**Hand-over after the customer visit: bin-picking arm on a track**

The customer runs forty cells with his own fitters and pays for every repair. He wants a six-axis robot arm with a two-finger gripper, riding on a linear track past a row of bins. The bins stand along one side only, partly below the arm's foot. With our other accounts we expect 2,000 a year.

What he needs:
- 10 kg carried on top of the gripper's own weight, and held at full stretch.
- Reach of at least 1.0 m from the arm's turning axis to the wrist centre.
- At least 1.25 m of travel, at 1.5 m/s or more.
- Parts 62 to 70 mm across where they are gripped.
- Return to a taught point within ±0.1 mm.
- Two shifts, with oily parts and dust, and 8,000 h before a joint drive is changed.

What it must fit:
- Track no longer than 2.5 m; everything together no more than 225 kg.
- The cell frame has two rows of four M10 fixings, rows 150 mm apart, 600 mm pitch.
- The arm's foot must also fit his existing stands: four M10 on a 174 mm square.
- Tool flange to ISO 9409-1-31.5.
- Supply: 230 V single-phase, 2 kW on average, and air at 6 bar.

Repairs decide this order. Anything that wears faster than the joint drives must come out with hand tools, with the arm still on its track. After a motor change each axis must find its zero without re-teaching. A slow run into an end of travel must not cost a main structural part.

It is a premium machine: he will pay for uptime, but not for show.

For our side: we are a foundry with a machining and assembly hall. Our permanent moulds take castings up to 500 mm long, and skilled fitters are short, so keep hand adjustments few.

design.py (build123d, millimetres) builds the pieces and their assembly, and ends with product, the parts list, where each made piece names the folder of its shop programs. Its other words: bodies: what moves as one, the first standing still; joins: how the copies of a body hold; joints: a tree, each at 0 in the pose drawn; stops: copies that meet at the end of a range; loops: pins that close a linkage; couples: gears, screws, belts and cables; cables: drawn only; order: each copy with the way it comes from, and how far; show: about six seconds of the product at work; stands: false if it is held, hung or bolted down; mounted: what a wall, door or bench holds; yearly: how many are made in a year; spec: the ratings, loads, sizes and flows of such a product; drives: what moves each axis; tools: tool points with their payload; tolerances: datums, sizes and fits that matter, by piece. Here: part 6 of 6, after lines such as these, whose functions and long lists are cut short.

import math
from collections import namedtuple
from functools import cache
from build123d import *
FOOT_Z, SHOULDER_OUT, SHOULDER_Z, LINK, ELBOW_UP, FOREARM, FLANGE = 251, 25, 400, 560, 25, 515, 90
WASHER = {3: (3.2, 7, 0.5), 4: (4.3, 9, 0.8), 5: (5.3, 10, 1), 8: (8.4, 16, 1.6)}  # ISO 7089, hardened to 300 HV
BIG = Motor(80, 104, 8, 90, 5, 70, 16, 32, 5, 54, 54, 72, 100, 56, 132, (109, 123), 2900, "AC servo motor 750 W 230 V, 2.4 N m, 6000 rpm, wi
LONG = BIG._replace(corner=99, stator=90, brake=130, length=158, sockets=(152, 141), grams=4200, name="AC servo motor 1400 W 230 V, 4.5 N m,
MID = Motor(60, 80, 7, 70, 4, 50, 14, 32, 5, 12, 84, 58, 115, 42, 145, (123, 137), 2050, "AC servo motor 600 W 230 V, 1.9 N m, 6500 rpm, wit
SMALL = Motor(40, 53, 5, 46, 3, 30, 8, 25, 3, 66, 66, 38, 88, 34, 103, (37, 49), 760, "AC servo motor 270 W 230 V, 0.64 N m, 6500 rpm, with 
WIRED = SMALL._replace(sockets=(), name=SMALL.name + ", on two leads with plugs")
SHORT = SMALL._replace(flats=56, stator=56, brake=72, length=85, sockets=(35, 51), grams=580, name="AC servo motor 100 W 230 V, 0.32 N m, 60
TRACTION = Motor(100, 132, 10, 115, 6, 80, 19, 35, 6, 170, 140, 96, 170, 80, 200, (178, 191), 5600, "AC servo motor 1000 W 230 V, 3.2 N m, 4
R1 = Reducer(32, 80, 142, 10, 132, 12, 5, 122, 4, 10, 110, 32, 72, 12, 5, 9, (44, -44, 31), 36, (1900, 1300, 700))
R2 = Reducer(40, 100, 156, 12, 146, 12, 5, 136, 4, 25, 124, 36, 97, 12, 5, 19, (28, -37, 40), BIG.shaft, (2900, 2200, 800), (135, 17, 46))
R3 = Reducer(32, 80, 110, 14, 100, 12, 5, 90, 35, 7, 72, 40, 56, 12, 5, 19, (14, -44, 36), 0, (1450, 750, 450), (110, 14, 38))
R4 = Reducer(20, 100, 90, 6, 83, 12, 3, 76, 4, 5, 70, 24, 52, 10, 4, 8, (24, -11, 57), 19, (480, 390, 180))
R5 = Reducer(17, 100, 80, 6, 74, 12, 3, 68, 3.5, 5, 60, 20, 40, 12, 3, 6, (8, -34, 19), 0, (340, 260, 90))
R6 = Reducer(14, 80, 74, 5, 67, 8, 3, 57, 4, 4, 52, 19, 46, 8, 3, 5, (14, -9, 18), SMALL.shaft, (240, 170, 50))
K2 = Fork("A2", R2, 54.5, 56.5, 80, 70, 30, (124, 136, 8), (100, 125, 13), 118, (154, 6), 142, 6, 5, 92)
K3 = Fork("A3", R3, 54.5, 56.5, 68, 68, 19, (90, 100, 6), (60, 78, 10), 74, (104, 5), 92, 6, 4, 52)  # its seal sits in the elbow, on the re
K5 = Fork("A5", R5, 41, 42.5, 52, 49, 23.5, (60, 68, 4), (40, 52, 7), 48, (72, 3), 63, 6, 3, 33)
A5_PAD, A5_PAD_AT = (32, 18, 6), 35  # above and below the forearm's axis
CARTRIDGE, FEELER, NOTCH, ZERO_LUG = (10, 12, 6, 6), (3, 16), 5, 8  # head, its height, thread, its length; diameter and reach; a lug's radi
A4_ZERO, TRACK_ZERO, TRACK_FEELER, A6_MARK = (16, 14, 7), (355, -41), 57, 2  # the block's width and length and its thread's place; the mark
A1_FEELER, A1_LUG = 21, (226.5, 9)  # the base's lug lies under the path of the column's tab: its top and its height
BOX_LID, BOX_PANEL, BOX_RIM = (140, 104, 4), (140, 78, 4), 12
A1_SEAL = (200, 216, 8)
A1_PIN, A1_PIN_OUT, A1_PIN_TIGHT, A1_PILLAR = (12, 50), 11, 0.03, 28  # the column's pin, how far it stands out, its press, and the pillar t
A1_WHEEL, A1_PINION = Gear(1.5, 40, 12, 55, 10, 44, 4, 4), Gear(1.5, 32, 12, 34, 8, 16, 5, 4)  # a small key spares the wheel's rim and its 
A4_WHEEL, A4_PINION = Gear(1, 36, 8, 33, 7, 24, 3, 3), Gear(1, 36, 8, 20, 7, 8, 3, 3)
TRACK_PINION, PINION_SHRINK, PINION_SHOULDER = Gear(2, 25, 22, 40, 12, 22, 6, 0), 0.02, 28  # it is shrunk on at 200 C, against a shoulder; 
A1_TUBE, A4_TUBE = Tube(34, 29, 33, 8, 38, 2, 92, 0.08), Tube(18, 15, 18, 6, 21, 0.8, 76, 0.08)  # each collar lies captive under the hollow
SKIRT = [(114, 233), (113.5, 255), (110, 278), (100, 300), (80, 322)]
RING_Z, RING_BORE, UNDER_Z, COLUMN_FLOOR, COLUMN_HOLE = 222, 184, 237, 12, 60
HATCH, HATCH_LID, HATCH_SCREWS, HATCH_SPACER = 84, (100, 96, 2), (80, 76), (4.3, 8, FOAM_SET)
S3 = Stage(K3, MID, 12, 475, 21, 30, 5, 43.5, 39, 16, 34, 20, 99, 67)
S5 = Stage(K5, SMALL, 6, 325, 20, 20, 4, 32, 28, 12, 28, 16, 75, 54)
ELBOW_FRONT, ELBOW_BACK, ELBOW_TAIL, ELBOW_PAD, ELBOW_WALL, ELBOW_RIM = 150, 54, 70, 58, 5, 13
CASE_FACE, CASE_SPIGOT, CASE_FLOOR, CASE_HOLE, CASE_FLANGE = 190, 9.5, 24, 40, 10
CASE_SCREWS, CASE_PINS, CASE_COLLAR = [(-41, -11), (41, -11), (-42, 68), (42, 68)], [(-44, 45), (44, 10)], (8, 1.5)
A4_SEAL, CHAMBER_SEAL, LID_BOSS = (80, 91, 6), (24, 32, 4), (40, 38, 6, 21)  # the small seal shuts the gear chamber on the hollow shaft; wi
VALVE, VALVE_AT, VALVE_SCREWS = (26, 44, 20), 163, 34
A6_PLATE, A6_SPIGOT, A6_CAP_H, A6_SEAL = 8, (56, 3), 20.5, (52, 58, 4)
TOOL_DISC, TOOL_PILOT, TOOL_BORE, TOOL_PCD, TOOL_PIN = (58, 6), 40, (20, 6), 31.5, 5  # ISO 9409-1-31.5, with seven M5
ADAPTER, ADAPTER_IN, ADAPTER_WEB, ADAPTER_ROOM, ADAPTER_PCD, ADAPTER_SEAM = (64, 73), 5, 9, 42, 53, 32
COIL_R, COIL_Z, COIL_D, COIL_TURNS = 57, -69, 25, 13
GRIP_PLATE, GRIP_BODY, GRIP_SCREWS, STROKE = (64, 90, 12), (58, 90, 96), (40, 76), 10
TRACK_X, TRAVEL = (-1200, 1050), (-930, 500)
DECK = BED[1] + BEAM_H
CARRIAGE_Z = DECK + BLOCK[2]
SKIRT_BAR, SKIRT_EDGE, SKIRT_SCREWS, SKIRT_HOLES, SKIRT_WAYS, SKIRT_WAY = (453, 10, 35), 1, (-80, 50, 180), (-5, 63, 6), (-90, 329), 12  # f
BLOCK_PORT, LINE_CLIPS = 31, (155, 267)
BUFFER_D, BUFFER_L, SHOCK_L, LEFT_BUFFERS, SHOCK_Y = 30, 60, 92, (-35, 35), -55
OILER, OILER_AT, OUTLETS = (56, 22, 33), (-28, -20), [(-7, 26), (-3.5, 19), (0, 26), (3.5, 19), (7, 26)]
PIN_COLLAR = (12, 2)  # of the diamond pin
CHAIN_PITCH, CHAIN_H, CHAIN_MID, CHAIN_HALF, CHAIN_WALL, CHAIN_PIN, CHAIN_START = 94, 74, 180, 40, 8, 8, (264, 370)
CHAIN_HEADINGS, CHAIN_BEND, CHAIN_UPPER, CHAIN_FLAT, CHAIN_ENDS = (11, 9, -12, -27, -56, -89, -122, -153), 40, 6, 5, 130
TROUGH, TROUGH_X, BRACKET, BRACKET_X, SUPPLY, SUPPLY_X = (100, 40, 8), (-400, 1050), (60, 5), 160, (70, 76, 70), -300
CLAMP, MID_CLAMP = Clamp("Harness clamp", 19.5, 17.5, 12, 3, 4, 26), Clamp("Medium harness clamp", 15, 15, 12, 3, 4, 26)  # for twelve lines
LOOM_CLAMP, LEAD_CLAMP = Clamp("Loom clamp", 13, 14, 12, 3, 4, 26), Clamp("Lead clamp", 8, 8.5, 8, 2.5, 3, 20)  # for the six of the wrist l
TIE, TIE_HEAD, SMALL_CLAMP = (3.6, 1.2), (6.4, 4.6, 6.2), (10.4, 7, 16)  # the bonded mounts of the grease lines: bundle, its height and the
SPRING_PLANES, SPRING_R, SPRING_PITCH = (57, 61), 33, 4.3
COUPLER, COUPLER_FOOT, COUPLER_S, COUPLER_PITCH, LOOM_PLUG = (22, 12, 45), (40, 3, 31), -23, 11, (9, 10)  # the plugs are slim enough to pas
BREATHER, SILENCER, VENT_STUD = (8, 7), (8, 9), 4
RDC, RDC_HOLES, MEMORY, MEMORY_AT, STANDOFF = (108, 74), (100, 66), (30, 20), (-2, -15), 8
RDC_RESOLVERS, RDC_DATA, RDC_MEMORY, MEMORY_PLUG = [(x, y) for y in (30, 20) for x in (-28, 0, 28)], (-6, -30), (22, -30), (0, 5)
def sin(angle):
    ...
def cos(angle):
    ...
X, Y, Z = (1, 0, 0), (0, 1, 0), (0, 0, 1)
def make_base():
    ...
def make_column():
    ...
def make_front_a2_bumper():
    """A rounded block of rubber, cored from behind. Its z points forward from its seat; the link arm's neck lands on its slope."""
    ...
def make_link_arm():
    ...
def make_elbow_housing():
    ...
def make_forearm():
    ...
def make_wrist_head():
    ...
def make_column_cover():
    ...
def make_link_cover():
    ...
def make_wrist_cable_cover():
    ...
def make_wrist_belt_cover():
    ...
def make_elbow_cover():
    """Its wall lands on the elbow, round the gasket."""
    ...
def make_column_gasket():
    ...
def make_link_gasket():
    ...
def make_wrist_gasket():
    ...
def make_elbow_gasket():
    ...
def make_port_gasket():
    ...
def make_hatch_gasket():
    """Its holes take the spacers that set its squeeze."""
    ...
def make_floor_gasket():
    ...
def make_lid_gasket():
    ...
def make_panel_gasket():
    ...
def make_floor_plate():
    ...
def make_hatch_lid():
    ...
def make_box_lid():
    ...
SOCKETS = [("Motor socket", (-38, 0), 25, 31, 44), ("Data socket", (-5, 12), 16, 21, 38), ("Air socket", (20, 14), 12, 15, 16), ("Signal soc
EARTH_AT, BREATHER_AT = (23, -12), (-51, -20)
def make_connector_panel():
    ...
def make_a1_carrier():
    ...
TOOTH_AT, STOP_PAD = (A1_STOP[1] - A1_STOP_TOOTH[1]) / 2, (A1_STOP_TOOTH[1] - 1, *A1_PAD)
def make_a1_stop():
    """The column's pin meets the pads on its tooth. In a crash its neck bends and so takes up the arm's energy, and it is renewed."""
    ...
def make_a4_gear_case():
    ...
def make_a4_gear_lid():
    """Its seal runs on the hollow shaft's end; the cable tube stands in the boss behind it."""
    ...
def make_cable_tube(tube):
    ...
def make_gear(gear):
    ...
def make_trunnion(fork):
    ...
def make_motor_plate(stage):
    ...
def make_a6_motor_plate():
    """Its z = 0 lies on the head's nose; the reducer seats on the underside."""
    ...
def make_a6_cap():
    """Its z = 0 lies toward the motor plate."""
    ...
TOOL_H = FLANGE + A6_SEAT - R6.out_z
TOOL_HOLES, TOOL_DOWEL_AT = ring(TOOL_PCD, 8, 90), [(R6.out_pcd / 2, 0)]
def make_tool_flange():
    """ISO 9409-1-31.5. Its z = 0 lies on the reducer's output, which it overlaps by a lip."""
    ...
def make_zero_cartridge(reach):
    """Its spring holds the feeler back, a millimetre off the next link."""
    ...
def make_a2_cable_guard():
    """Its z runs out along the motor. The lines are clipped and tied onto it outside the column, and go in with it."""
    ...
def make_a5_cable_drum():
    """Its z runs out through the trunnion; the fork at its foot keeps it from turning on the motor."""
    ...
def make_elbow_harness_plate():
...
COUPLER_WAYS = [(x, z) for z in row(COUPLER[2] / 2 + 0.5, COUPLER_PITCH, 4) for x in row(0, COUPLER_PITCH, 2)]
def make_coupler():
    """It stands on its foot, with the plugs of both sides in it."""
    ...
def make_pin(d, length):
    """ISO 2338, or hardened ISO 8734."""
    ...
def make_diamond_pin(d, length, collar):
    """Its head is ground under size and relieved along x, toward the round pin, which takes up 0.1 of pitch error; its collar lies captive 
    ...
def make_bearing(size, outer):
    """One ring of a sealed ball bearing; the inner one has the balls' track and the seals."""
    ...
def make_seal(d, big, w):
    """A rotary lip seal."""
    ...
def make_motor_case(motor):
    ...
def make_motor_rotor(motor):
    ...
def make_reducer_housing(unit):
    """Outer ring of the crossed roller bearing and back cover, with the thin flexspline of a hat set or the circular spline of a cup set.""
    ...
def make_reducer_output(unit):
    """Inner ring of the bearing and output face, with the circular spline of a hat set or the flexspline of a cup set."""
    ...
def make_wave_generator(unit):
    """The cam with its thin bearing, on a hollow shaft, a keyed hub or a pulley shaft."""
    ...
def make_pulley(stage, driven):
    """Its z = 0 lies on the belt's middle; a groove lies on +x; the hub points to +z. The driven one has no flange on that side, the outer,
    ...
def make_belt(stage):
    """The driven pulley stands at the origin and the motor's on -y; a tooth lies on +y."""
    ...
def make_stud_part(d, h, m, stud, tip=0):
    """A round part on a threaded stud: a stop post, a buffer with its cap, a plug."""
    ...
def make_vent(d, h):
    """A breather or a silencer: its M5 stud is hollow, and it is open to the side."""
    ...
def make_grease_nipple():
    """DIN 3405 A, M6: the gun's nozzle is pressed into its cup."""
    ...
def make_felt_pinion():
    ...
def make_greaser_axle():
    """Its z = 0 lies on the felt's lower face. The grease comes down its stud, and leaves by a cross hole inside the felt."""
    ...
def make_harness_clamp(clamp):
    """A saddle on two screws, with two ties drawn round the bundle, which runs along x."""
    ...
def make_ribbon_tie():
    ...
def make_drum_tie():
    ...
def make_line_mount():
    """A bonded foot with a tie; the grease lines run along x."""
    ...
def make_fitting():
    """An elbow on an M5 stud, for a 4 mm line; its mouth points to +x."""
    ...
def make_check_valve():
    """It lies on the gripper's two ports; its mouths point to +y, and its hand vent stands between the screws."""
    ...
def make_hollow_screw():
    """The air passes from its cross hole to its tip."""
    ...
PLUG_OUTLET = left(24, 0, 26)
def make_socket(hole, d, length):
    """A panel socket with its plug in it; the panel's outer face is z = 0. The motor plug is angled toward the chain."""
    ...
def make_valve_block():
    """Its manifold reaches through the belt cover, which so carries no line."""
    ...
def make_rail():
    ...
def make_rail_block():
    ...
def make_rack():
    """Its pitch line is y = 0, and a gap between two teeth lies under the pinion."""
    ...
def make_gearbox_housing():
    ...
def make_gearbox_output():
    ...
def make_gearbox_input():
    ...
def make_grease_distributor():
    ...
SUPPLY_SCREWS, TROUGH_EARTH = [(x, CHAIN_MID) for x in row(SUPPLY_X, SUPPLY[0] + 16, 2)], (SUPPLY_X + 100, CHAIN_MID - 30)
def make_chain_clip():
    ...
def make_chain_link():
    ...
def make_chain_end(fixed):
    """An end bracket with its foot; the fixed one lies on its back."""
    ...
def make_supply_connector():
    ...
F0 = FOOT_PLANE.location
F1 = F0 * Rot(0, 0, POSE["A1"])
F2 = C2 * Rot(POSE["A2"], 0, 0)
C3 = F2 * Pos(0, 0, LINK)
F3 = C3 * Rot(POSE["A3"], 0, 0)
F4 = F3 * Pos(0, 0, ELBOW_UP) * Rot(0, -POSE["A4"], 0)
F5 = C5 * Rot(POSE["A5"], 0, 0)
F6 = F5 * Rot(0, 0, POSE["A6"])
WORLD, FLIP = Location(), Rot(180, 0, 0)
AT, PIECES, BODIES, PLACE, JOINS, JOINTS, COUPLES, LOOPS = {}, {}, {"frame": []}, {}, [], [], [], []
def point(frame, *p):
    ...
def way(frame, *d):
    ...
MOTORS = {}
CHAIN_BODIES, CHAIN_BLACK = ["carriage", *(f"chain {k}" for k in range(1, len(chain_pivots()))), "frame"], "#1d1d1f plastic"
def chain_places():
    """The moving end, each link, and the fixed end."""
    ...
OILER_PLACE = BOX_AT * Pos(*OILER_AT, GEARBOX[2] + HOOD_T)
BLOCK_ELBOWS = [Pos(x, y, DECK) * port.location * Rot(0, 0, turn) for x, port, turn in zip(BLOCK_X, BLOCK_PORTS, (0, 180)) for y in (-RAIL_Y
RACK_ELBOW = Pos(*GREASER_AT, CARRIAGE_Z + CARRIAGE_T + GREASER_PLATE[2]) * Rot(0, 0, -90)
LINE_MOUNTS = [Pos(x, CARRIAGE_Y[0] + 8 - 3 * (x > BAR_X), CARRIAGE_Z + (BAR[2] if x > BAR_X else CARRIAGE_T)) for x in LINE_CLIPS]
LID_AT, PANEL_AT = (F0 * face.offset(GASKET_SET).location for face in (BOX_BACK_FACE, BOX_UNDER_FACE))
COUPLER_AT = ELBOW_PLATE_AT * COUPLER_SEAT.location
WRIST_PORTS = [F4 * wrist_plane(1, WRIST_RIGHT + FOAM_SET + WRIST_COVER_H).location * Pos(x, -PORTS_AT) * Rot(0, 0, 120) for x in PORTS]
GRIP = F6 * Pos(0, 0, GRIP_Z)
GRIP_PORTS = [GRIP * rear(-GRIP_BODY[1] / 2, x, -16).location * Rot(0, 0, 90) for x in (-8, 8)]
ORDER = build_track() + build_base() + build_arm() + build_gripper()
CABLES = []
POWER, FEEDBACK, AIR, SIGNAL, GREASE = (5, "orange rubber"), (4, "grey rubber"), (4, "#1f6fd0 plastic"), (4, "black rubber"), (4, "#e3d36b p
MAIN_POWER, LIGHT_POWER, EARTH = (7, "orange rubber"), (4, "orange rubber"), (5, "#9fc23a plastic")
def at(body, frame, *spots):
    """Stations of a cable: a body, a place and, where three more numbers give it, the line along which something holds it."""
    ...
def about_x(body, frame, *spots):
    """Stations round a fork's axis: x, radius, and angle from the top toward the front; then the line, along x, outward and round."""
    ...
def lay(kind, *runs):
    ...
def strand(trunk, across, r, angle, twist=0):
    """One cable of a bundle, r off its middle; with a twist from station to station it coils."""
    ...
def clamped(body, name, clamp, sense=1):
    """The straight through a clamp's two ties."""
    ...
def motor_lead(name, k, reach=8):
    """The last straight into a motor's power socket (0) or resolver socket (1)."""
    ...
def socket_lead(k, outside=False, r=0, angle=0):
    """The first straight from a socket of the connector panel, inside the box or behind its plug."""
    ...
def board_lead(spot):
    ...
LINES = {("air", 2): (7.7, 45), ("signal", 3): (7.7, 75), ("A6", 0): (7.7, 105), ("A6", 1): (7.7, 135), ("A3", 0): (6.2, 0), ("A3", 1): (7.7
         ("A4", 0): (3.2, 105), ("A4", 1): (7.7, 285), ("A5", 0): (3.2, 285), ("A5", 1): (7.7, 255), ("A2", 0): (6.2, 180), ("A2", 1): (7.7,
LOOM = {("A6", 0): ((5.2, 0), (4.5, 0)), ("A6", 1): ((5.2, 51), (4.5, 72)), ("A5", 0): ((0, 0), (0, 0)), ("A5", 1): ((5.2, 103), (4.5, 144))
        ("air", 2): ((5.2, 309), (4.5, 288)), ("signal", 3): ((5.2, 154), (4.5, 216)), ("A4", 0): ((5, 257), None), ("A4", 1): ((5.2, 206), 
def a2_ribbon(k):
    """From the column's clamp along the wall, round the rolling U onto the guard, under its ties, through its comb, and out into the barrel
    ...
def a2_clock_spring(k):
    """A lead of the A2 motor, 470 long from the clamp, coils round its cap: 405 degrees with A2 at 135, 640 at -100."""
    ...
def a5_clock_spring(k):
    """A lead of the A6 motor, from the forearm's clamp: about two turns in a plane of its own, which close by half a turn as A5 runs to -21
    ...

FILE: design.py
def arm_harness():
    # A1 twists the bundle between the clamps under the carrier and on the column
    base = [*at("carriage", F0, (54, 112, 120), (56, 70, 128)), *clamped("carriage", "base", CLAMP, -1), *at("carriage", F0, (48, -45, 124), (34, -64, 98), (14, -60, 70), (2, -36, 56), (0, -9, 70), (0, 0, 102, *Z), (0, 0, 160, *Z)),
            *at("column", F1, (0, 0, 240, *Z), (-10, 2, 261), (-26, 5, 269), (-64, 12, 269), (-82, 10, 278), (-93, 1, 301), (-92, -16, 320)), *clamped("column", "column", CLAMP, -1)]
    # A3 winds and unwinds a loop in the left cheek, and twists the rest of the way to the elbow's clamp
    link = [*at("link arm", F2, (-12, 22, 150), (-8, 23, 200), (-9, 22, 250), (-16, 24, 294), (-42, 32, 335), (-72, 33, 372), (-85, 22, 406)), *clamped("link arm", "link", MID_CLAMP),
            *about_x("link arm", C3, (-88, 70, 160), (-94, 50, 125), (-100, 45, 80), (-105, 44, 35), (-108, 43, -10), (-109, 41, -55), (-107, 40, -102), (-102, 31, -144), (-93, 16, -189), (-83, 8, -228), (-62, 1, -270)),
            *at("elbow", F3, (-36, -3, 2), (-15, -10, -4)), *clamped("elbow", "elbow", MID_CLAMP, -1)]
    # A4 twists the wrist loom in its tube, and opens or closes its coil in the forearm
    coil = [(r * cos(a), -s, r * sin(a)) for s, r, a in ((227, 3, 822), (240, 12, 780), (256, 22, 729), (266, 27, 663), *((269 + 2.9 * n, 28, 600 - 45 * n) for n in range(13)))]
    loom = [*clamped("elbow", "loom", LOOM_CLAMP), *at("elbow", F3, (-2, -70, ELBOW_UP + 2), (0, 15 - ELBOW_FRONT, ELBOW_UP, *Y), (0, -185, ELBOW_UP, *Y)), *at("forearm", F4, (0, -216, 0, *Y), *coil), *clamped("forearm", "forearm", LOOM_CLAMP, -1)]

    def plug(n, side):
        """The end of a coupler's plug, on its upper side (1) or its lower."""
        x, z = COUPLER_WAYS[n]
        return at("elbow", COUPLER_AT, (x, side * (COUPLER[1] / 2 + LOOM_PLUG[1]), z, *Y))

    def under(run, n):
        """The half turn from the elbow's clamp up into the coupler."""
        a, b = (Vector(point(F3.inverse(), *station[1])) for station in (run[-1], plug(n, -1)[0]))
        reach = Vector(b.X - a.X, b.Y - a.Y)
        return at("elbow", F3, (*(a + reach / 2 - (0, 0, reach.length / 2)), *reach), (*(a + reach), *Z)) + plug(n, -1)

    def over(run, n):
        """The quarter turn from the coupler into the loom's clamp."""
        a, b = (Vector(point(F3.inverse(), *station[1])) for station in (plug(n, 1)[0], run[0]))
        reach = Vector(b.X - a.X, b.Y - a.Y)
        return plug(n, 1) + at("elbow", F3, tuple(a + reach.normalized() * 5 + (0, 0, 12)))

    valve = lambda z: at("forearm", F4, (21, -312, z - 31), (3, -335, z - 24), (6, -349, z - 7), (30, VALVE_AT - FOREARM, z, *X), (K5.right, VALVE_AT - FOREARM, z))
    across = lambda k: at("forearm", F4, (12, -312 - 4 * k, -34), (-15, -333 - 4 * k, -31), (-40 - 3 * k, -360, -23), (-SPRING_PLANES[k], -400, -23))
    ends = {("A3", 0): at("link arm", F2, (-24, 4, 300)) + motor_lead("A3", 0, 12), ("A3", 1): at("link arm", F2, (-34, 2, 308)) + motor_lead("A3", 1, 8), ("air", 2): valve(3), ("signal", 3): valve(-3),
            **{("A5", k): at("forearm", F4, (24 - 2 * k, -310 + 4 * k, -27), (22 - 8 * k, -324 + 2 * k, -32, *Y), (17 - 11 * k, -350, -16)) + motor_lead("A5", k, 3) for k in (0, 1)}, **{("A6", k): across(k) + a5_clock_spring(k) for k in (0, 1)}}
    # 24 V runs from the signal socket to the fuse, and back to a spare tag where the signal cable's core takes it
    start = lambda name, k: socket_lead(k) if k > 1 else board_lead(RDC_RESOLVERS[int(name[1]) - 1]) if k else socket_lead(0, r=7, angle=60 * int(name[1]))
    kind = lambda name, k: ({"A4": POWER, "A5": POWER, "A6": LIGHT_POWER}.get(name, MAIN_POWER), FEEDBACK, AIR, SIGNAL)[k]
    for n, (line, place) in enumerate(LINES.items()):
        first = start(*line) + strand(base, way(F0, *Z), *place)
        if line[0] == "A2":
            lay(kind(*line), first, a2_clock_spring(line[1]))
        elif line[0] == "A3":
            lay(kind(*line), first, a2_ribbon(n), strand(link, way(F2, *Y), 11.5, 150 + 40 * line[1])[:3], ends[line])
        else:
            (in_link, in_loom), slot = LOOM[line], list(LOOM).index(line)
            run = strand(link, way(F2, *Y), *in_link)
            lay(kind(*line), first, a2_ribbon(n), run, under(run, slot))
            if in_loom:
                run = strand(loom, way(F3, *Z), *in_loom)
                lay(kind(*line), over(run, slot), run, ends[line])
            else:
                y = 14 * line[1] - 7
                lay(kind(*line), plug(slot, 1), at("elbow", F3, (-24, 8 + y / 2, 46)), at("elbow", MOTORS["A4"][2], (y, 7, -WIRED.length - 4, *Z), (y, 7, -WIRED.length)))
    lay(MAIN_POWER, start("A1", 0)[:1], at("carriage", F0, (31, 146, 110, 0, -8, 5), (38, 102, 101), (63, 69, 88), (66, 57, 65), (53, 54, 48)), motor_lead("A1", 0, 1))
    lay(FEEDBACK, start("A1", 1), at("carriage", F0, (36, 100, 84), (64, 66, 62), (62, 55, 41)), motor_lead("A1", 1, 10))
    lay((6, "grey rubber"), socket_lead(1), board_lead(RDC_DATA)[::-1])
    lay((3, "grey rubber"), at("carriage", PANEL_AT * Pos(*MEMORY_AT, -STANDOFF) * FLIP, (*MEMORY_PLUG, 1.6), (*MEMORY_PLUG, 14)), at("carriage", F0, (-20, 132, 130)), board_lead(RDC_MEMORY)[::-1])
    lay((2, "red rubber"), socket_lead(3, r=4, angle=270), socket_lead(4, r=3, angle=180)[::-1])
    lay((2, "red rubber"), socket_lead(4, r=3), socket_lead(3, r=4, angle=330)[::-1])


def gripper_hoses():
    """Two hoses and the sensor lead, coiled together, hang under the wrist and make a loose turn round the flange."""
    stations = at("forearm", F4, (104, -402, -50), (94, -435, -66), (76, -470, -74)) + at("wrist", F5, *[(COIL_R * cos(a), COIL_R * sin(a), COIL_Z + a / 30) for a in (-10, -55, -100, -145, -190, -235)])
    slack = Edge.make_spline([station[1] for station in stations])
    count = 4 * COIL_TURNS
    trunk = [("forearm" if k < 0.2 * count else "wrist" if k < 0.85 * count else "flange", slack.position_at(k / count), None) for k in range(count + 1)]
    mouth = lambda body, place: at(body, place, (14, 0, 8), (24, 0, 8))
    for k, (port, end) in enumerate(zip(WRIST_PORTS[1::2], GRIP_PORTS)):
        lay(AIR, mouth("forearm", port), at("forearm", F4, (105 + 4 * k, -392, -32)), strand(trunk, Z, COIL_D / 2, 120 * k, 90), at("flange", GRIP, (16 * k - 12, 58, 50)), mouth("flange", end)[::-1])
    lay(SIGNAL, mouth("forearm", WRIST_PORTS[2]), at("forearm", F4, (112, -390, -28)), strand(trunk, Z, COIL_D / 2, 240, 90), at("flange", GRIP, (15, 56, 82), (44, 36, 66), (44, 32, 34), (42, 40, 4), (28, 53, -14), (17, 50, -30), (15.5, GRIP_BODY[1] / 2, -42)))


def track_lines():
    def through_chain(y, z):
        places = chain_places()
        links = [station for body, place in zip(CHAIN_BODIES[1:-1], places[1:-1]) for station in at(body, place, (CHAIN_PITCH / 2, y, z))]
        return [*at("carriage", places[0], (0, y, z), (90, y, z)), *links, *at("frame", places[-1], (CHAIN_ENDS - 20, y, z)), *at("frame", WORLD, (SUPPLY_X + SUPPLY[0] / 2, CHAIN_MID + y, TROUGH[2] + CHAIN_H / 2 - z))]

    free = lambda *spots: at("carriage", WORLD, *spots)
    lay((14, "orange rubber"), at("carriage", PANEL_AT * Pos(*SOCKETS[0][1], BOX_PANEL[2]) * PLUG_OUTLET.location, (0, 0, 0), (0, 0, 3)), through_chain(-2, -8))
    lay((8, "#1f6fd0 plastic"), socket_lead(1, True), free((26, 204, 362), (80, 186, 378)), through_chain(-10, 8))
    lay((6, "#1f6fd0 plastic"), socket_lead(2, True), free((-8, 182, 376), (30, 186, 388), (85, 166, 388)), through_chain(-20, 12))
    lay((5, "black rubber"), socket_lead(3, True), free((-28, 200, 364), (20, 220, 372), (85, 196, 380)), through_chain(2, 10))
    stud = lambda way: at("frame", Pos(*TROUGH_EARTH, TROUGH[2]), (22 * way, 0, 8), (4.5 * way, 0, 2.5))
    lay(EARTH, at("carriage", PANEL_AT, (EARTH_AT[0], EARTH_AT[1] - 4.5, BOX_PANEL[2] + 2.5), (EARTH_AT[0], EARTH_AT[1] - 12, 14)), free((0, 160, 325), (75, 160, 335)), through_chain(-15, -8)[:-1], stud(1))
    lay(EARTH, at("frame", WORLD, (SUPPLY_X + SUPPLY[0] / 2, TROUGH_EARTH[1], TROUGH[2] + 16)), stud(-1))
    for k, d in enumerate((9, 6)):
        lay((d, ("orange rubber", "grey rubber")[k]), motor_lead("track", k, 30)[::-1], free((110 - 10 * k, 240 + 10 * k, 285), (80 - 10 * k, 222 + 10 * k, 330), (100 - 6 * k, 196 + 10 * k, 360)), through_chain(12 + 10 * k, -8))
    outlet = lambda x, y, z: at("carriage", OILER_PLACE, (x, y, z), (x + math.copysign(12, x), y, z))
    lay((5, "black rubber"), outlet(-OILER[0] / 2 - 16, 0, OILER[2] - 9), free((124, -44, 326), (120, -62, 275), (122, -48, 226), (124, 0, 210), (124, 60, 222), (121, 104, 280), (112, 132, 345), (118, 152, 370)), through_chain(-26, 2))
    drop = [(284, -40, 347), (291, -72, 336), (284, -82, 305), (272, -86, 272)]
    for spot, heading in ((drop[1], (0, -4, -3)), (drop[3], (0, -2, -10))):
        lay((2.5, "black plastic"), at("carriage", Plane(spot, X, heading).location, *[(7.5 * cos(a), 5.5 * sin(a), 0) for a in range(90, 451, 45)]))
    # two lines through each hole of the skirt, to the front and the rear block; the fifth to the rack
    (a, b), z, port, clip = SKIRT_WAYS, CARRIAGE_Z - 15, DECK + BLOCK_PORT, LINE_MOUNTS[0].position + (0, 0, SMALL_CLAMP[1])
    to_left = lambda up: [(x, y, h + up) for x, y, h in ((240, -100, 234), (clip.X + 25, clip.Y, clip.Z + 2), tuple(clip), (125, -111, 205), (85, -121, 191), (-20, -124, 170), (a + 16, -124, z), (a + 2, -116, z), (a + 1, -104, z))]
    to_right = lambda up: [(x, y, h + up) for x, y, h in ((278, -104, 232), (298, -124, 196), (b - 10, -122, z + 6), (b - 1, -112, z), (b + 6, -101, z), (b + 22, -100, z))]
    tails = [to_left(-2.1), to_left(2.1) + [(a - 1, -70, port), (a + 8, -30, port + 1), (a + 10, 20, port)], to_right(-2.1) + [(b + 42, -103, port - 4)],
             to_right(2.1) + [(b + 48, -104, port), (b + 63, -85, port), (b + 62, -10, port), (b + 52, 30, port)], [(280, -86, 238), (298, -84, 222), (326, -66, 218)]]
    for (y, h), tail, fitting in zip(OUTLETS, tails, [*BLOCK_ELBOWS, RACK_ELBOW]):
        lay(GREASE, outlet(OILER[0] / 2 + 14, y, h), free(*[(x + 0.58 * y, s + (h < 20) * 3.5 * (k > 0), z - (h < 20) * 3.5 * (k < 2)) for k, (x, s, z) in enumerate(drop)], *tail), at("carriage", fitting, (17, 0, 8), (14, 0, 8)))


arm_harness()
gripper_hoses()
track_lines()


if __name__ == "__main__":
    assembly = Compound(children=[
        *[place * make_bed_channel() for place in AT["Bed channel"]],  # Bed channel
        *[place * make_bed_rib() for place in AT["Bed rib"]],  # Bed rib
        AT["Beam"][0] * make_beam(),  # Beam-1
        *[place * make_hex_bolt(8, 20) for place in AT["Bed bolt with thread lock"]],  # Bed bolt with thread lock
        *[place * make_trough_arm() for place in AT["Trough arm"]],  # Trough arm
        AT["Chain trough"][0] * make_chain_trough(),  # Chain trough-1
        *[place * make_rail() for place in AT["Profile rail"]],  # Profile rail
        *[place * make_rail_block() for place in AT["Rail block"]],  # Rail block
        AT["Rack"][0] * make_rack(),  # Rack-1
        *[place * make_end_stop() for place in AT["End stop"]],  # End stop
        AT["Carriage"][0] * make_carriage(),  # Carriage-1
        *[place * make_wedge() for place in AT["Wedge"]],  # Wedge
        AT["Gearbox housing"][0] * make_gearbox_housing(),  # Gearbox housing-1
        AT["Gearbox output shaft"][0] * make_gearbox_output(),  # Gearbox output shaft-1
        AT["Gearbox input shaft"][0] * make_gearbox_input(),  # Gearbox input shaft-1
        AT["Track pinion"][0] * make_gear(TRACK_PINION),  # Track pinion-1
        AT["Track servo motor"][0] * make_motor_case(TRACTION),  # Track servo motor-1
        AT["Track motor rotor"][0] * make_motor_rotor(TRACTION),  # Track motor rotor-1
        AT["Carriage skirt"][0] * make_carriage_skirt(),  # Carriage skirt-1
        AT["Buffer bar"][0] * make_buffer_bar(),  # Buffer bar-1
        *[place * make_fitting() for place in AT["Push-in elbow"]],  # Push-in elbow
        *[place * make_stud_part(BUFFER_D, BUFFER_L, 8, 13, 28) for place in AT["End buffer"]],  # End buffer
        AT["Long end buffer"][0] * make_stud_part(BUFFER_D, SHOCK_L, 8, 13, 28),  # Long end buffer-1
        AT["Gearbox plate"][0] * make_gearbox_plate(),  # Gearbox plate-1
        AT["Rack greaser axle"][0] * make_greaser_axle(),  # Rack greaser axle-1
        AT["Rack greaser"][0] * make_felt_pinion(),  # Rack greaser-1
        AT["Greaser plate"][0] * make_greaser_plate(),  # Greaser plate-1
        AT["Long zero cartridge"][0] * make_zero_cartridge(TRACK_FEELER),  # Long zero cartridge-1
        AT["Gearbox hood"][0] * make_gearbox_hood(),  # Gearbox hood-1
        AT["Grease distributor"][0] * make_grease_distributor(),  # Grease distributor-1
        AT["Chain bracket"][0] * make_chain_bracket(),  # Chain bracket-1
        AT["Moving chain end"][0] * make_chain_end(False),  # Moving chain end-1
        AT["Fixed chain end"][0] * make_chain_end(True),  # Fixed chain end-1
        *[place * make_chain_link() for place in AT["Chain link"]],  # Chain link
        *[place * make_chain_clip() for place in AT["Chain clip"]],  # Chain clip
        AT["Supply connector"][0] * make_supply_connector(),  # Supply connector-1
        *[place * make_ring(4.3, 9, 1) for place in AT["Earth lug"]],  # Earth lug
        *[place * make_ring(4.3, 8, 0.5) for place in AT["Toothed lock washer"]],  # Toothed lock washer
        AT["Adapter plate"][0] * make_adapter_plate(),  # Adapter plate-1
        AT["Diamond pin"][0] * make_diamond_pin(8, 16, PIN_COLLAR),  # Diamond pin-1
        AT["Base"][0] * make_base(),  # Base-1
        *[place * make_ring(10.5, 20, 2) for place in AT["Foot washer"]],  # Foot washer
        *[place * make_harness_clamp(CLAMP) for place in AT["Harness clamp"]],  # Harness clamp
        AT["Floor gasket"][0] * make_floor_gasket(),  # Floor gasket-1
        AT["Floor plate"][0] * make_floor_plate(),  # Floor plate-1
        AT["A1 reducer housing"][0] * make_reducer_housing(R1),  # A1 reducer housing-1
        AT["A1 reducer output"][0] * make_reducer_output(R1),  # A1 reducer output-1
        AT["A1 wave generator"][0] * make_wave_generator(R1),  # A1 wave generator-1
        AT["Large servo motor"][0] * make_motor_case(BIG),  # Large servo motor-1
        AT["Large motor rotor"][0] * make_motor_rotor(BIG),  # Large motor rotor-1
        AT["A1 wheel"][0] * make_gear(A1_WHEEL),  # A1 wheel-1
        AT["A1 pinion"][0] * make_gear(A1_PINION),  # A1 pinion-1
        AT["A1 carrier"][0] * make_a1_carrier(),  # A1 carrier-1
        AT["A1 cable tube"][0] * make_cable_tube(A1_TUBE),  # A1 cable tube-1
        AT["Grease nipple"][0] * make_grease_nipple(),  # Grease nipple-1
        AT["A1 stop"][0] * make_a1_stop(),  # A1 stop-1
        *[place * make_pad(*STOP_PAD) for place in AT["Stop pad"]],  # Stop pad
        AT["A1 lip seal"][0] * make_seal(*A1_SEAL),  # A1 lip seal-1
        AT["Connector panel"][0] * make_connector_panel(),  # Connector panel-1
        AT["Motor socket"][0] * make_socket(*SOCKETS[0][2:]),  # Motor socket-1
        AT["Panel nut M25"][0] * make_panel_nut(25),  # Panel nut M25-1
        AT["Data socket"][0] * make_socket(*SOCKETS[1][2:]),  # Data socket-1
        AT["Panel nut M16"][0] * make_panel_nut(16),  # Panel nut M16-1
        AT["Air socket"][0] * make_socket(*SOCKETS[2][2:]),  # Air socket-1
        *[place * make_panel_nut(12) for place in AT["Panel nut M12"]],  # Panel nut M12
        AT["Signal socket"][0] * make_socket(*SOCKETS[3][2:]),  # Signal socket-1
        AT["Fuse holder"][0] * make_socket(*SOCKETS[4][2:]),  # Fuse holder-1
        AT["Breather"][0] * make_vent(*BREATHER),  # Breather-1
        AT["Panel gasket"][0] * make_panel_gasket(),  # Panel gasket-1
        *[place * make_hexagon(5.5, STANDOFF, 3, 4) for place in AT["Standoff"]],  # Standoff
        AT["Memory board"][0] * make_memory_board(),  # Memory board-1
        AT["Lid gasket"][0] * make_lid_gasket(),  # Lid gasket-1
        AT["Box lid"][0] * make_box_lid(),  # Box lid-1
        AT["Converter board"][0] * make_converter_board(),  # Converter board-1
        AT["Column"][0] * make_column(),  # Column-1
        AT["Link arm"][0] * make_link_arm(),  # Link arm-1
        AT["Elbow housing"][0] * make_elbow_housing(),  # Elbow housing-1
        AT["Forearm"][0] * make_forearm(),  # Forearm-1
        AT["Wrist head"][0] * make_wrist_head(),  # Wrist head-1
        *[place * make_zero_cartridge(FEELER[1]) for place in AT["Zero cartridge"]],  # Zero cartridge
        AT["Stop pin"][0] * make_pin(*A1_PIN),  # Stop pin-1
        AT["A1 wear sleeve"][0] * make_wear_sleeve(A1_SEAL[0], SKIRT[0][1] - RING_Z),  # A1 wear sleeve-1
        AT["A1 zero cartridge"][0] * make_zero_cartridge(A1_FEELER),  # A1 zero cartridge-1
        AT["Front A2 bumper"][0] * make_front_a2_bumper(),  # Front A2 bumper-1
        AT["Rear A2 bumper"][0] * make_rear_a2_bumper(),  # Rear A2 bumper-1
        AT["A3 bumper"][0] * make_a3_bumper(),  # A3 bumper-1
        *[place * make_pad(*A5_PAD) for place in AT["A5 pad"]],  # A5 pad
        AT["Hatch gasket"][0] * make_hatch_gasket(),  # Hatch gasket-1
        *[place * make_ring(*HATCH_SPACER) for place in AT["Hatch spacer"]],  # Hatch spacer
        AT["Hatch lid"][0] * make_hatch_lid(),  # Hatch lid-1
        AT["A2 reducer housing"][0] * make_reducer_housing(R2),  # A2 reducer housing-1
        AT["A2 reducer output"][0] * make_reducer_output(R2),  # A2 reducer output-1
        AT["A2 wave generator"][0] * make_wave_generator(R2),  # A2 wave generator-1
        AT["A2 lip seal"][0] * make_seal(*K2.seal),  # A2 lip seal-1
        AT["A2 trunnion"][0] * make_trunnion(K2),  # A2 trunnion-1
        AT["A2 bearing inner ring"][0] * make_bearing(K2.bearing, False),  # A2 bearing inner ring-1
        AT["A2 bearing outer ring"][0] * make_bearing(K2.bearing, True),  # A2 bearing outer ring-1
        AT["A2 cable guard"][0] * make_a2_cable_guard(),  # A2 cable guard-1
        *[place * make_ribbon_tie() for place in AT["Ribbon tie"]],  # Ribbon tie
        AT["Long servo motor"][0] * make_motor_case(LONG),  # Long servo motor-1
        AT["Long motor rotor"][0] * make_motor_rotor(LONG),  # Long motor rotor-1
        AT["A3 reducer housing"][0] * make_reducer_housing(R3),  # A3 reducer housing-1
        AT["A3 reducer output"][0] * make_reducer_output(R3),  # A3 reducer output-1
        AT["A3 wave generator"][0] * make_wave_generator(R3),  # A3 wave generator-1
        AT["A3 lip seal"][0] * make_seal(*K3.seal),  # A3 lip seal-1
        AT["A3 trunnion"][0] * make_trunnion(K3),  # A3 trunnion-1
        AT["A3 bearing inner ring"][0] * make_bearing(K3.bearing, False),  # A3 bearing inner ring-1
        AT["A3 bearing outer ring"][0] * make_bearing(K3.bearing, True),  # A3 bearing outer ring-1
        *[place * make_hexagon(7, STANDOFF, 4, STANDOFF) for place in AT["Long standoff"]],  # Long standoff
        AT["Elbow harness plate"][0] * make_elbow_harness_plate(),  # Elbow harness plate-1
        AT["Forearm harness plate"][0] * make_forearm_harness_plate(),  # Forearm harness plate-1
        *[place * make_harness_clamp(MID_CLAMP) for place in AT["Medium harness clamp"]],  # Medium harness clamp
        *[place * make_harness_clamp(LOOM_CLAMP) for place in AT["Loom clamp"]],  # Loom clamp
        AT["Lead clamp"][0] * make_harness_clamp(LEAD_CLAMP),  # Lead clamp-1
        AT["Motor coupler"][0] * make_coupler(),  # Motor coupler-1
        AT["Medium servo motor"][0] * make_motor_case(MID),  # Medium servo motor-1
        AT["Medium motor rotor"][0] * make_motor_rotor(MID),  # Medium motor rotor-1
        AT["A3 input pulley"][0] * make_pulley(S3, True),  # A3 input pulley-1
        AT["A3 rotor pulley"][0] * make_pulley(S3, False),  # A3 rotor pulley-1
        AT["A3 belt"][0] * make_belt(S3),  # A3 belt-1
        AT["A3 motor plate"][0] * make_motor_plate(S3),  # A3 motor plate-1

        *[place * make_hexagon(7, 3.2, 4) for place in AT["Lock nut M4"]],  # Lock nut M4
        AT["Adjuster M4x20"][0] * make_hex_bolt(4, 20),  # Adjuster M4x20-1
        AT["A5 reducer housing"][0] * make_reducer_housing(R5),  # A5 reducer housing-1
        AT["A5 reducer output"][0] * make_reducer_output(R5),  # A5 reducer output-1
        AT["A5 wave generator"][0] * make_wave_generator(R5),  # A5 wave generator-1
        AT["A5 lip seal"][0] * make_seal(*K5.seal),  # A5 lip seal-1
        AT["A5 trunnion"][0] * make_trunnion(K5),  # A5 trunnion-1
        AT["A5 bearing inner ring"][0] * make_bearing(K5.bearing, False),  # A5 bearing inner ring-1
        AT["A5 bearing outer ring"][0] * make_bearing(K5.bearing, True),  # A5 bearing outer ring-1
        AT["Small servo motor"][0] * make_motor_case(SMALL),  # Small servo motor-1
        AT["Small motor rotor"][0] * make_motor_rotor(SMALL),  # Small motor rotor-1
        AT["A5 input pulley"][0] * make_pulley(S5, True),  # A5 input pulley-1
        AT["A5 rotor pulley"][0] * make_pulley(S5, False),  # A5 rotor pulley-1
        AT["A5 belt"][0] * make_belt(S5),  # A5 belt-1
        AT["A5 motor plate"][0] * make_motor_plate(S5),  # A5 motor plate-1
        AT["Adjuster M4x16"][0] * make_hex_bolt(4, 16),  # Adjuster M4x16-1
        AT["Valve block"][0] * make_valve_block(),  # Valve block-1
        AT["Port gasket"][0] * make_port_gasket(),  # Port gasket-1
        *[place * make_line_mount() for place in AT["Small harness clamp"]],  # Small harness clamp
        AT["Short servo motor"][0] * make_motor_case(SHORT),  # Short servo motor-1
        AT["Short motor rotor"][0] * make_motor_rotor(SHORT),  # Short motor rotor-1
        AT["A5 cable drum"][0] * make_a5_cable_drum(),  # A5 cable drum-1
        AT["Drum tie"][0] * make_drum_tie(),  # Drum tie-1
        AT["A6 reducer housing"][0] * make_reducer_housing(R6),  # A6 reducer housing-1
        AT["A6 reducer output"][0] * make_reducer_output(R6),  # A6 reducer output-1
        AT["A6 wave generator"][0] * make_wave_generator(R6),  # A6 wave generator-1
        AT["A6 cap"][0] * make_a6_cap(),  # A6 cap-1
        AT["Tool flange"][0] * make_tool_flange(),  # Tool flange-1
        AT["A6 motor plate"][0] * make_a6_motor_plate(),  # A6 motor plate-1
        AT["A6 lip seal"][0] * make_seal(*A6_SEAL),  # A6 lip seal-1
        AT["A4 reducer housing"][0] * make_reducer_housing(R4),  # A4 reducer housing-1
        AT["A4 reducer output"][0] * make_reducer_output(R4),  # A4 reducer output-1
        AT["A4 wave generator"][0] * make_wave_generator(R4),  # A4 wave generator-1
        AT["Wired servo motor"][0] * make_motor_case(WIRED),  # Wired servo motor-1
        AT["Wired motor rotor"][0] * make_motor_rotor(WIRED),  # Wired motor rotor-1
        AT["A4 wheel"][0] * make_gear(A4_WHEEL),  # A4 wheel-1
        AT["A4 pinion"][0] * make_gear(A4_PINION),  # A4 pinion-1
        AT["A4 gear case"][0] * make_a4_gear_case(),  # A4 gear case-1
        AT["A4 wear sleeve"][0] * make_wear_sleeve(A4_SEAL[0], CASE_SPIGOT),  # A4 wear sleeve-1
        AT["A4 gear lid"][0] * make_a4_gear_lid(),  # A4 gear lid-1
        AT["A4 cable tube"][0] * make_cable_tube(A4_TUBE),  # A4 cable tube-1
        AT["A4 lip seal"][0] * make_seal(*A4_SEAL),  # A4 lip seal-1
        AT["A4 chamber lip seal"][0] * make_seal(*CHAMBER_SEAL),  # A4 chamber lip seal-1
        AT["Small diamond pin"][0] * make_diamond_pin(5, 12, CASE_COLLAR),  # Small diamond pin-1
        AT["A2 end cap"][0] * make_end_cap(),  # A2 end cap-1
        AT["Column gasket"][0] * make_column_gasket(),  # Column gasket-1
        AT["Column cover"][0] * make_column_cover(),  # Column cover-1
        *[place * make_link_gasket() for place in AT["Link gasket"]],  # Link gasket
        *[place * make_link_cover() for place in AT["Link cover"]],  # Link cover
        *[place * make_wrist_gasket() for place in AT["Wrist gasket"]],  # Wrist gasket
        AT["Wrist belt cover"][0] * make_wrist_belt_cover(),  # Wrist belt cover-1
        AT["Wrist cable cover"][0] * make_wrist_cable_cover(),  # Wrist cable cover-1
        AT["Sensor plug"][0] * make_fitting(),  # Sensor plug-1
        AT["Silencer"][0] * make_vent(*SILENCER),  # Silencer-1
        AT["Elbow gasket"][0] * make_elbow_gasket(),  # Elbow gasket-1
        AT["Elbow cover"][0] * make_elbow_cover(),  # Elbow cover-1
        AT["Tool spacer"][0] * make_tool_spacer(),  # Tool spacer-1
        AT["Tool adapter"][0] * make_tool_adapter(),  # Tool adapter-1
        AT["Adapter sleeve"][0] * make_adapter_sleeve(),  # Adapter sleeve-1
        *[place * make_countersunk_screw() for place in AT["Countersunk screw M3x8 with thread lock"]],  # Countersunk screw M3x8 with thread lock
        *[place * make_stud_part(9, 2.5, 5, 5) for place in AT["Screw plug"]],  # Screw plug
        AT["Gripper plate"][0] * make_gripper_plate(),  # Gripper plate-1
        AT["Gripper body"][0] * make_gripper_body(),  # Gripper body-1
        AT["Check valve"][0] * make_check_valve(),  # Check valve-1
        *[place * make_hollow_screw() for place in AT["Hollow screw M5x18"]],  # Hollow screw M5x18
        AT["Right jaw"][0] * make_gripper_jaw(1),  # Right jaw-1
        AT["Right finger"][0] * make_finger(1),  # Right finger-1
        AT["Left jaw"][0] * make_gripper_jaw(-1),  # Left jaw-1
        AT["Left finger"][0] * make_finger(-1),  # Left finger-1
        *[place * make_grip_pad() for place in AT["Grip pad"]],  # Grip pad
        *[place * make_screw(10, 35) for place in AT["Cap screw M10x35"]],  # Cap screw M10x35
        *[place * make_screw(10, 50) for place in AT["Cap screw M10x50"]],  # Cap screw M10x50
        *[place * make_screw(3, 10) for place in AT["Cap screw M3x10"]],  # Cap screw M3x10
        *[place * make_screw(3, 10) for place in AT["Cap screw M3x10 with thread lock"]],  # Cap screw M3x10 with thread lock
        *[place * make_screw(3, 12) for place in AT["Cap screw M3x12"]],  # Cap screw M3x12
        *[place * make_screw(3, 14) for place in AT["Cap screw M3x14"]],  # Cap screw M3x14
        AT["Cap screw M3x16 with thread lock"][0] * make_screw(3, 16),  # Cap screw M3x16 with thread lock-1
        *[place * make_screw(3, 25) for place in AT["Cap screw M3x25"]],  # Cap screw M3x25
        *[place * make_screw(3, 6) for place in AT["Cap screw M3x6"]],  # Cap screw M3x6
        *[place * make_screw(3, 6) for place in AT["Cap screw M3x6 with thread lock"]],  # Cap screw M3x6 with thread lock
        *[place * make_screw(3, 8) for place in AT["Cap screw M3x8 with thread lock"]],  # Cap screw M3x8 with thread lock
        *[place * make_screw(4, 10) for place in AT["Cap screw M4x10 with nylon patch"]],  # Cap screw M4x10 with nylon patch
        *[place * make_screw(4, 10) for place in AT["Cap screw M4x10 with thread lock"]],  # Cap screw M4x10 with thread lock
        *[place * make_screw(4, 12) for place in AT["Cap screw M4x12"]],  # Cap screw M4x12
        *[place * make_screw(4, 12) for place in AT["Cap screw M4x12 with thread lock"]],  # Cap screw M4x12 with thread lock
        *[place * make_screw(4, 14) for place in AT["Cap screw M4x14"]],  # Cap screw M4x14
        *[place * make_screw(4, 16) for place in AT["Cap screw M4x16"]],  # Cap screw M4x16
        *[place * make_screw(4, 20) for place in AT["Cap screw M4x20"]],  # Cap screw M4x20
        *[place * make_screw(4, 6) for place in AT["Cap screw M4x6 with thread lock"]],  # Cap screw M4x6 with thread lock
        *[place * make_screw(4, 8) for place in AT["Cap screw M4x8 with nylon patch"]],  # Cap screw M4x8 with nylon patch
        *[place * make_screw(4, 8) for place in AT["Cap screw M4x8 with thread lock"]],  # Cap screw M4x8 with thread lock
        *[place * make_screw(5, 12) for place in AT["Cap screw M5x12 with thread lock"]],  # Cap screw M5x12 with thread lock
        *[place * make_screw(5, 14) for place in AT["Cap screw M5x14"]],  # Cap screw M5x14
        *[place * make_screw(5, 14) for place in AT["Cap screw M5x14 with thread lock"]],  # Cap screw M5x14 with thread lock
        *[place * make_screw(5, 16) for place in AT["Cap screw M5x16"]],  # Cap screw M5x16
        AT["Cap screw M5x16 with thread lock"][0] * make_screw(5, 16),  # Cap screw M5x16 with thread lock-1
        *[place * make_screw(5, 20) for place in AT["Cap screw M5x20"]],  # Cap screw M5x20
        *[place * make_screw(5, 25) for place in AT["Cap screw M5x25"]],  # Cap screw M5x25
        *[place * make_screw(5, 30) for place in AT["Cap screw M5x30"]],  # Cap screw M5x30
        *[place * make_screw(5, 45) for place in AT["Cap screw M5x45"]],  # Cap screw M5x45
        AT["Cap screw M6x10 with thread lock"][0] * make_screw(6, 10),  # Cap screw M6x10 with thread lock-1
        *[place * make_screw(6, 14) for place in AT["Cap screw M6x14 with thread lock"]],  # Cap screw M6x14 with thread lock
        *[place * make_screw(6, 20) for place in AT["Cap screw M6x20"]],  # Cap screw M6x20
        *[place * make_screw(6, 25) for place in AT["Cap screw M6x25"]],  # Cap screw M6x25
        *[place * make_screw(8, 20) for place in AT["Cap screw M8x20 with thread lock"]],  # Cap screw M8x20 with thread lock
        *[place * make_screw(8, 25) for place in AT["Cap screw M8x25"]],  # Cap screw M8x25
        *[place * make_screw(8, 30) for place in AT["Cap screw M8x30"]],  # Cap screw M8x30
        *[place * make_screw(8, 35) for place in AT["Cap screw M8x35"]],  # Cap screw M8x35
        *[place * make_button_screw(8) for place in AT["Button screw M3x8 with thread lock"]],  # Button screw M3x8 with thread lock
        *[place * make_ring(*WASHER[3]) for place in AT["Hardened washer M3"]],  # Hardened washer M3
        *[place * make_ring(*WASHER[4]) for place in AT["Hardened washer M4"]],  # Hardened washer M4
        *[place * make_ring(*WASHER[5]) for place in AT["Hardened washer M5"]],  # Hardened washer M5
        *[place * make_ring(*WASHER[8]) for place in AT["Hardened washer M8"]],  # Hardened washer M8
        AT["Dowel pin 3x8"][0] * make_pin(3, 8),  # Dowel pin 3x8-1
        *[place * make_pin(4, 12) for place in AT["Dowel pin 4x12"]],  # Dowel pin 4x12
        AT["Dowel pin 4x20"][0] * make_pin(4, 20),  # Dowel pin 4x20-1
        AT["Dowel pin 5x12"][0] * make_pin(5, 12),  # Dowel pin 5x12-1
        AT["Dowel pin 5x24"][0] * make_pin(5, 24),  # Dowel pin 5x24-1
        *[place * make_pin(6, 20) for place in AT["Dowel pin 6x20"]],  # Dowel pin 6x20
        *[place * make_pin(8, 16) for place in AT["Dowel pin 8x16"]],  # Dowel pin 8x16
        *[place * make_set_screw(3, 4) for place in AT["Set screw M3x4 with thread lock"]],  # Set screw M3x4 with thread lock
        *[place * make_set_screw(4, 4) for place in AT["Set screw M4x4 with thread lock"]],  # Set screw M4x4 with thread lock
        *[place * make_set_screw(4, 5) for place in AT["Set screw M4x5 with thread lock"]],  # Set screw M4x5 with thread lock
        AT["Set screw M5x12 with thread lock"][0] * make_set_screw(5, 12),  # Set screw M5x12 with thread lock-1
        AT["Set screw M6x6 with thread lock"][0] * make_set_screw(6, 6),  # Set screw M6x6 with thread lock-1
    ])


def drive(joint, rated, peak, speed, motor=None):
    return {"joint": joint, "by": MOTORS[motor or joint][0], "rated": rated, "peak": peak, "speed": speed, "brake": True}


product = {
    "name": "Six-axis robot arm with gripper on a linear track",
    "yearly": 2000,
    "pieces": PIECES,
    "bodies": BODIES,
    "joins": JOINS,
    "joints": JOINTS,
    "couples": COUPLES,
    "stops": [{"joint": "track", "at": TRAVEL[0], "between": ["End buffer-1", "End stop-1"]}, {"joint": "track", "at": TRAVEL[1], "between": ["End buffer-3", "End stop-2"]}],
    # Rated: no more than the motor's lasting torque times the ratio times 0.75 (0.9 on the track), nor than the reducer's nominal torque (A2) or permitted mean.
    # Peak: no more than the reducer's repeated peak. The jaws have 6 bar on a bore of 40; each presses with 375 N, and the pads hold 375 N at a friction of 0.5.
    # Stretched out level, with 10 kg on the flange (and with them in the fingers):
    #   A2 holds 316 (339) N m; its motor gives 4.5 x 101 x 0.75 = 341 for good, its reducer lasts 10,000 h at 345, its brake holds 505.
    #   A3 holds 124 (147) N m; its motor gives 1.9 x 114.3 x 0.75 = 163 for good, its reducer lasts 10,000 h at 153, its brake holds 286.
    #   A4 and A5 hold 18 (41) N m; their motors give 0.64 x 100 x 0.75 = 48, their brakes hold 80. The brake of A6 holds 0.6 x 81 = 48.
    "drives": [drive("track", 570, 1700, 2000), drive("A1", 150, 390, 300), drive("A2", 340, 540, 225), drive("A3", 160, 300, 330), drive("A4", 48, 100, 360), drive("A5", 48, 70, 360), drive("A6", 10, 30, 433),
               {"joint": "right jaw", "by": ["Gripper body-1", "Right jaw-1"], "rated": 750, "peak": 750, "speed": 100}],
    "tools": [{"on": "Tool flange-1", "at": point(F6, 0, 0, -FLANGE), "payload_kg": 10}],
    "loops": LOOPS,
    # Rails, all from the cell's cabinet by way of the supply connector and the energy chain:
    #   230 V, 16 A: seven servo amplifiers in that cabinet. Each motor has its own screened orange cable with three phases, earth and the brake's pair.
    #     Lasting and peak: A1 4 and 12 A, A2 7 and 12 A, A3 3.5 and 10 A, on 0.75 mm2 in 7 mm; A4 and A5 1.5 and 4 A, on 0.34 mm2 in 5 mm; A6 0.8 and 2.5 A, on 0.14 mm2 in 4 mm;
    #     the track 5 and 15 A, on 1.5 mm2 in 9 mm.
    #     The arm's six share the motor socket: 18 phases, earth, a switched wire for each of the six brakes, and the return that these share.
    #     The wrist loom's six lines and the A4 motor's two part at the coupler behind the elbow's cover, each with its own slim plug.
    #   24 V, 4 A: the seven brakes, 0.3 to 0.5 A each, each switched on its own, and all closed when it is off. The cell's stop buttons cut the amplifiers and this rail on two channels.
    #   24 V, 0.5 A: by the data socket to the converter board, which excites six resolvers (grey cables), samples all twelve of their windings at once,
    #     8,000 times a second with 16 bits, and reads the memory board. The track's resolver goes straight to its amplifier.
    #   24 V, 1 A: by the signal socket and the fuse to the valve block, and on to the jaw sensors (black cable); the distributor's switch (black).
    #   Air, 6 bar: by the air socket to the valve block, and by two coiled hoses to the check valve on the gripper. The valve exhausts outside the cover, through its silencer.
    #   Grease: the distributor is filled by hand; four lines go to the rail blocks and one to the axle of the felt pinion on the rack.
    #   Earth: 4 mm2 from the supply connector to the stud on the trough, and on to the lug on the connector panel.
    "cables": CABLES,
    "order": ORDER,
    "show": [{"move": {"track": -120, "A1": -25, "A2": 35, "A3": -20, "A5": -15, "right jaw": STROKE}, "seconds": 1.3},
             {"move": {"A2": 70, "A3": -25, "A5": -45, "A6": 90}, "seconds": 1},
             {"move": {"right jaw": 0}, "seconds": 0.4},
             {"move": {"A2": 25, "A3": -15, "A5": -10}, "seconds": 0.9},
             {"move": {"track": -400, "A1": 55, "A4": 70, "A5": -70, "A6": -90}, "seconds": 1.5},
             {"move": {"right jaw": STROKE}, "seconds": 0.4},
             {"move": {"track": 0, "A1": 0, "A2": 0, "A3": 0, "A4": 0, "A5": 0, "A6": 0, "right jaw": 0}, "seconds": 1.5}],
    "tolerances": {"Tool flange": {"datums": [[TOOL_PCD / 2 + 3, 3, TOOL_H], [TOOL_PILOT / 2, 0, TOOL_H - 2]],
                                   "features": [{"at": spot, "size": "H7", "position": 0.02} for spot in ([*TOOL_HOLES[0], TOOL_H - 3], [*TOOL_DOWEL_AT[0], 2])]},
                   "Tool adapter": {"datums": [[TOOL_PCD / 2 + 3, 3, ADAPTER_IN], [TOOL_PILOT / 2, 0, 2]], "features": [{"at": [*TOOL_HOLES[0], ADAPTER_IN + 3], "size": "H7", "position": 0.02}]},
                   "together": [["Carriage", "Wedge"], ["Wedge", "Adapter plate"], ["Tool adapter", "Adapter sleeve"], ["Adapter sleeve", "Gripper plate"]]},
    "stands": False,
    "mounted": ["Bed channel-1", "Bed channel-2"],
    "spec": {"grams": 190000, "volts": 230, "watts": 2000, "mates": [["Tool flange-1", "PCD 31.5"], ["Base-1", "holes 174"]],
             "loads": [{"on": "Tool flange-1", "newtons": 407, "way": way(F6, 1, 0, 0)}, {"joint": "A5", "newton_metres": 54}, {"joint": "A6", "newton_metres": 42}]},  # the flange's, at an emergency stop
}
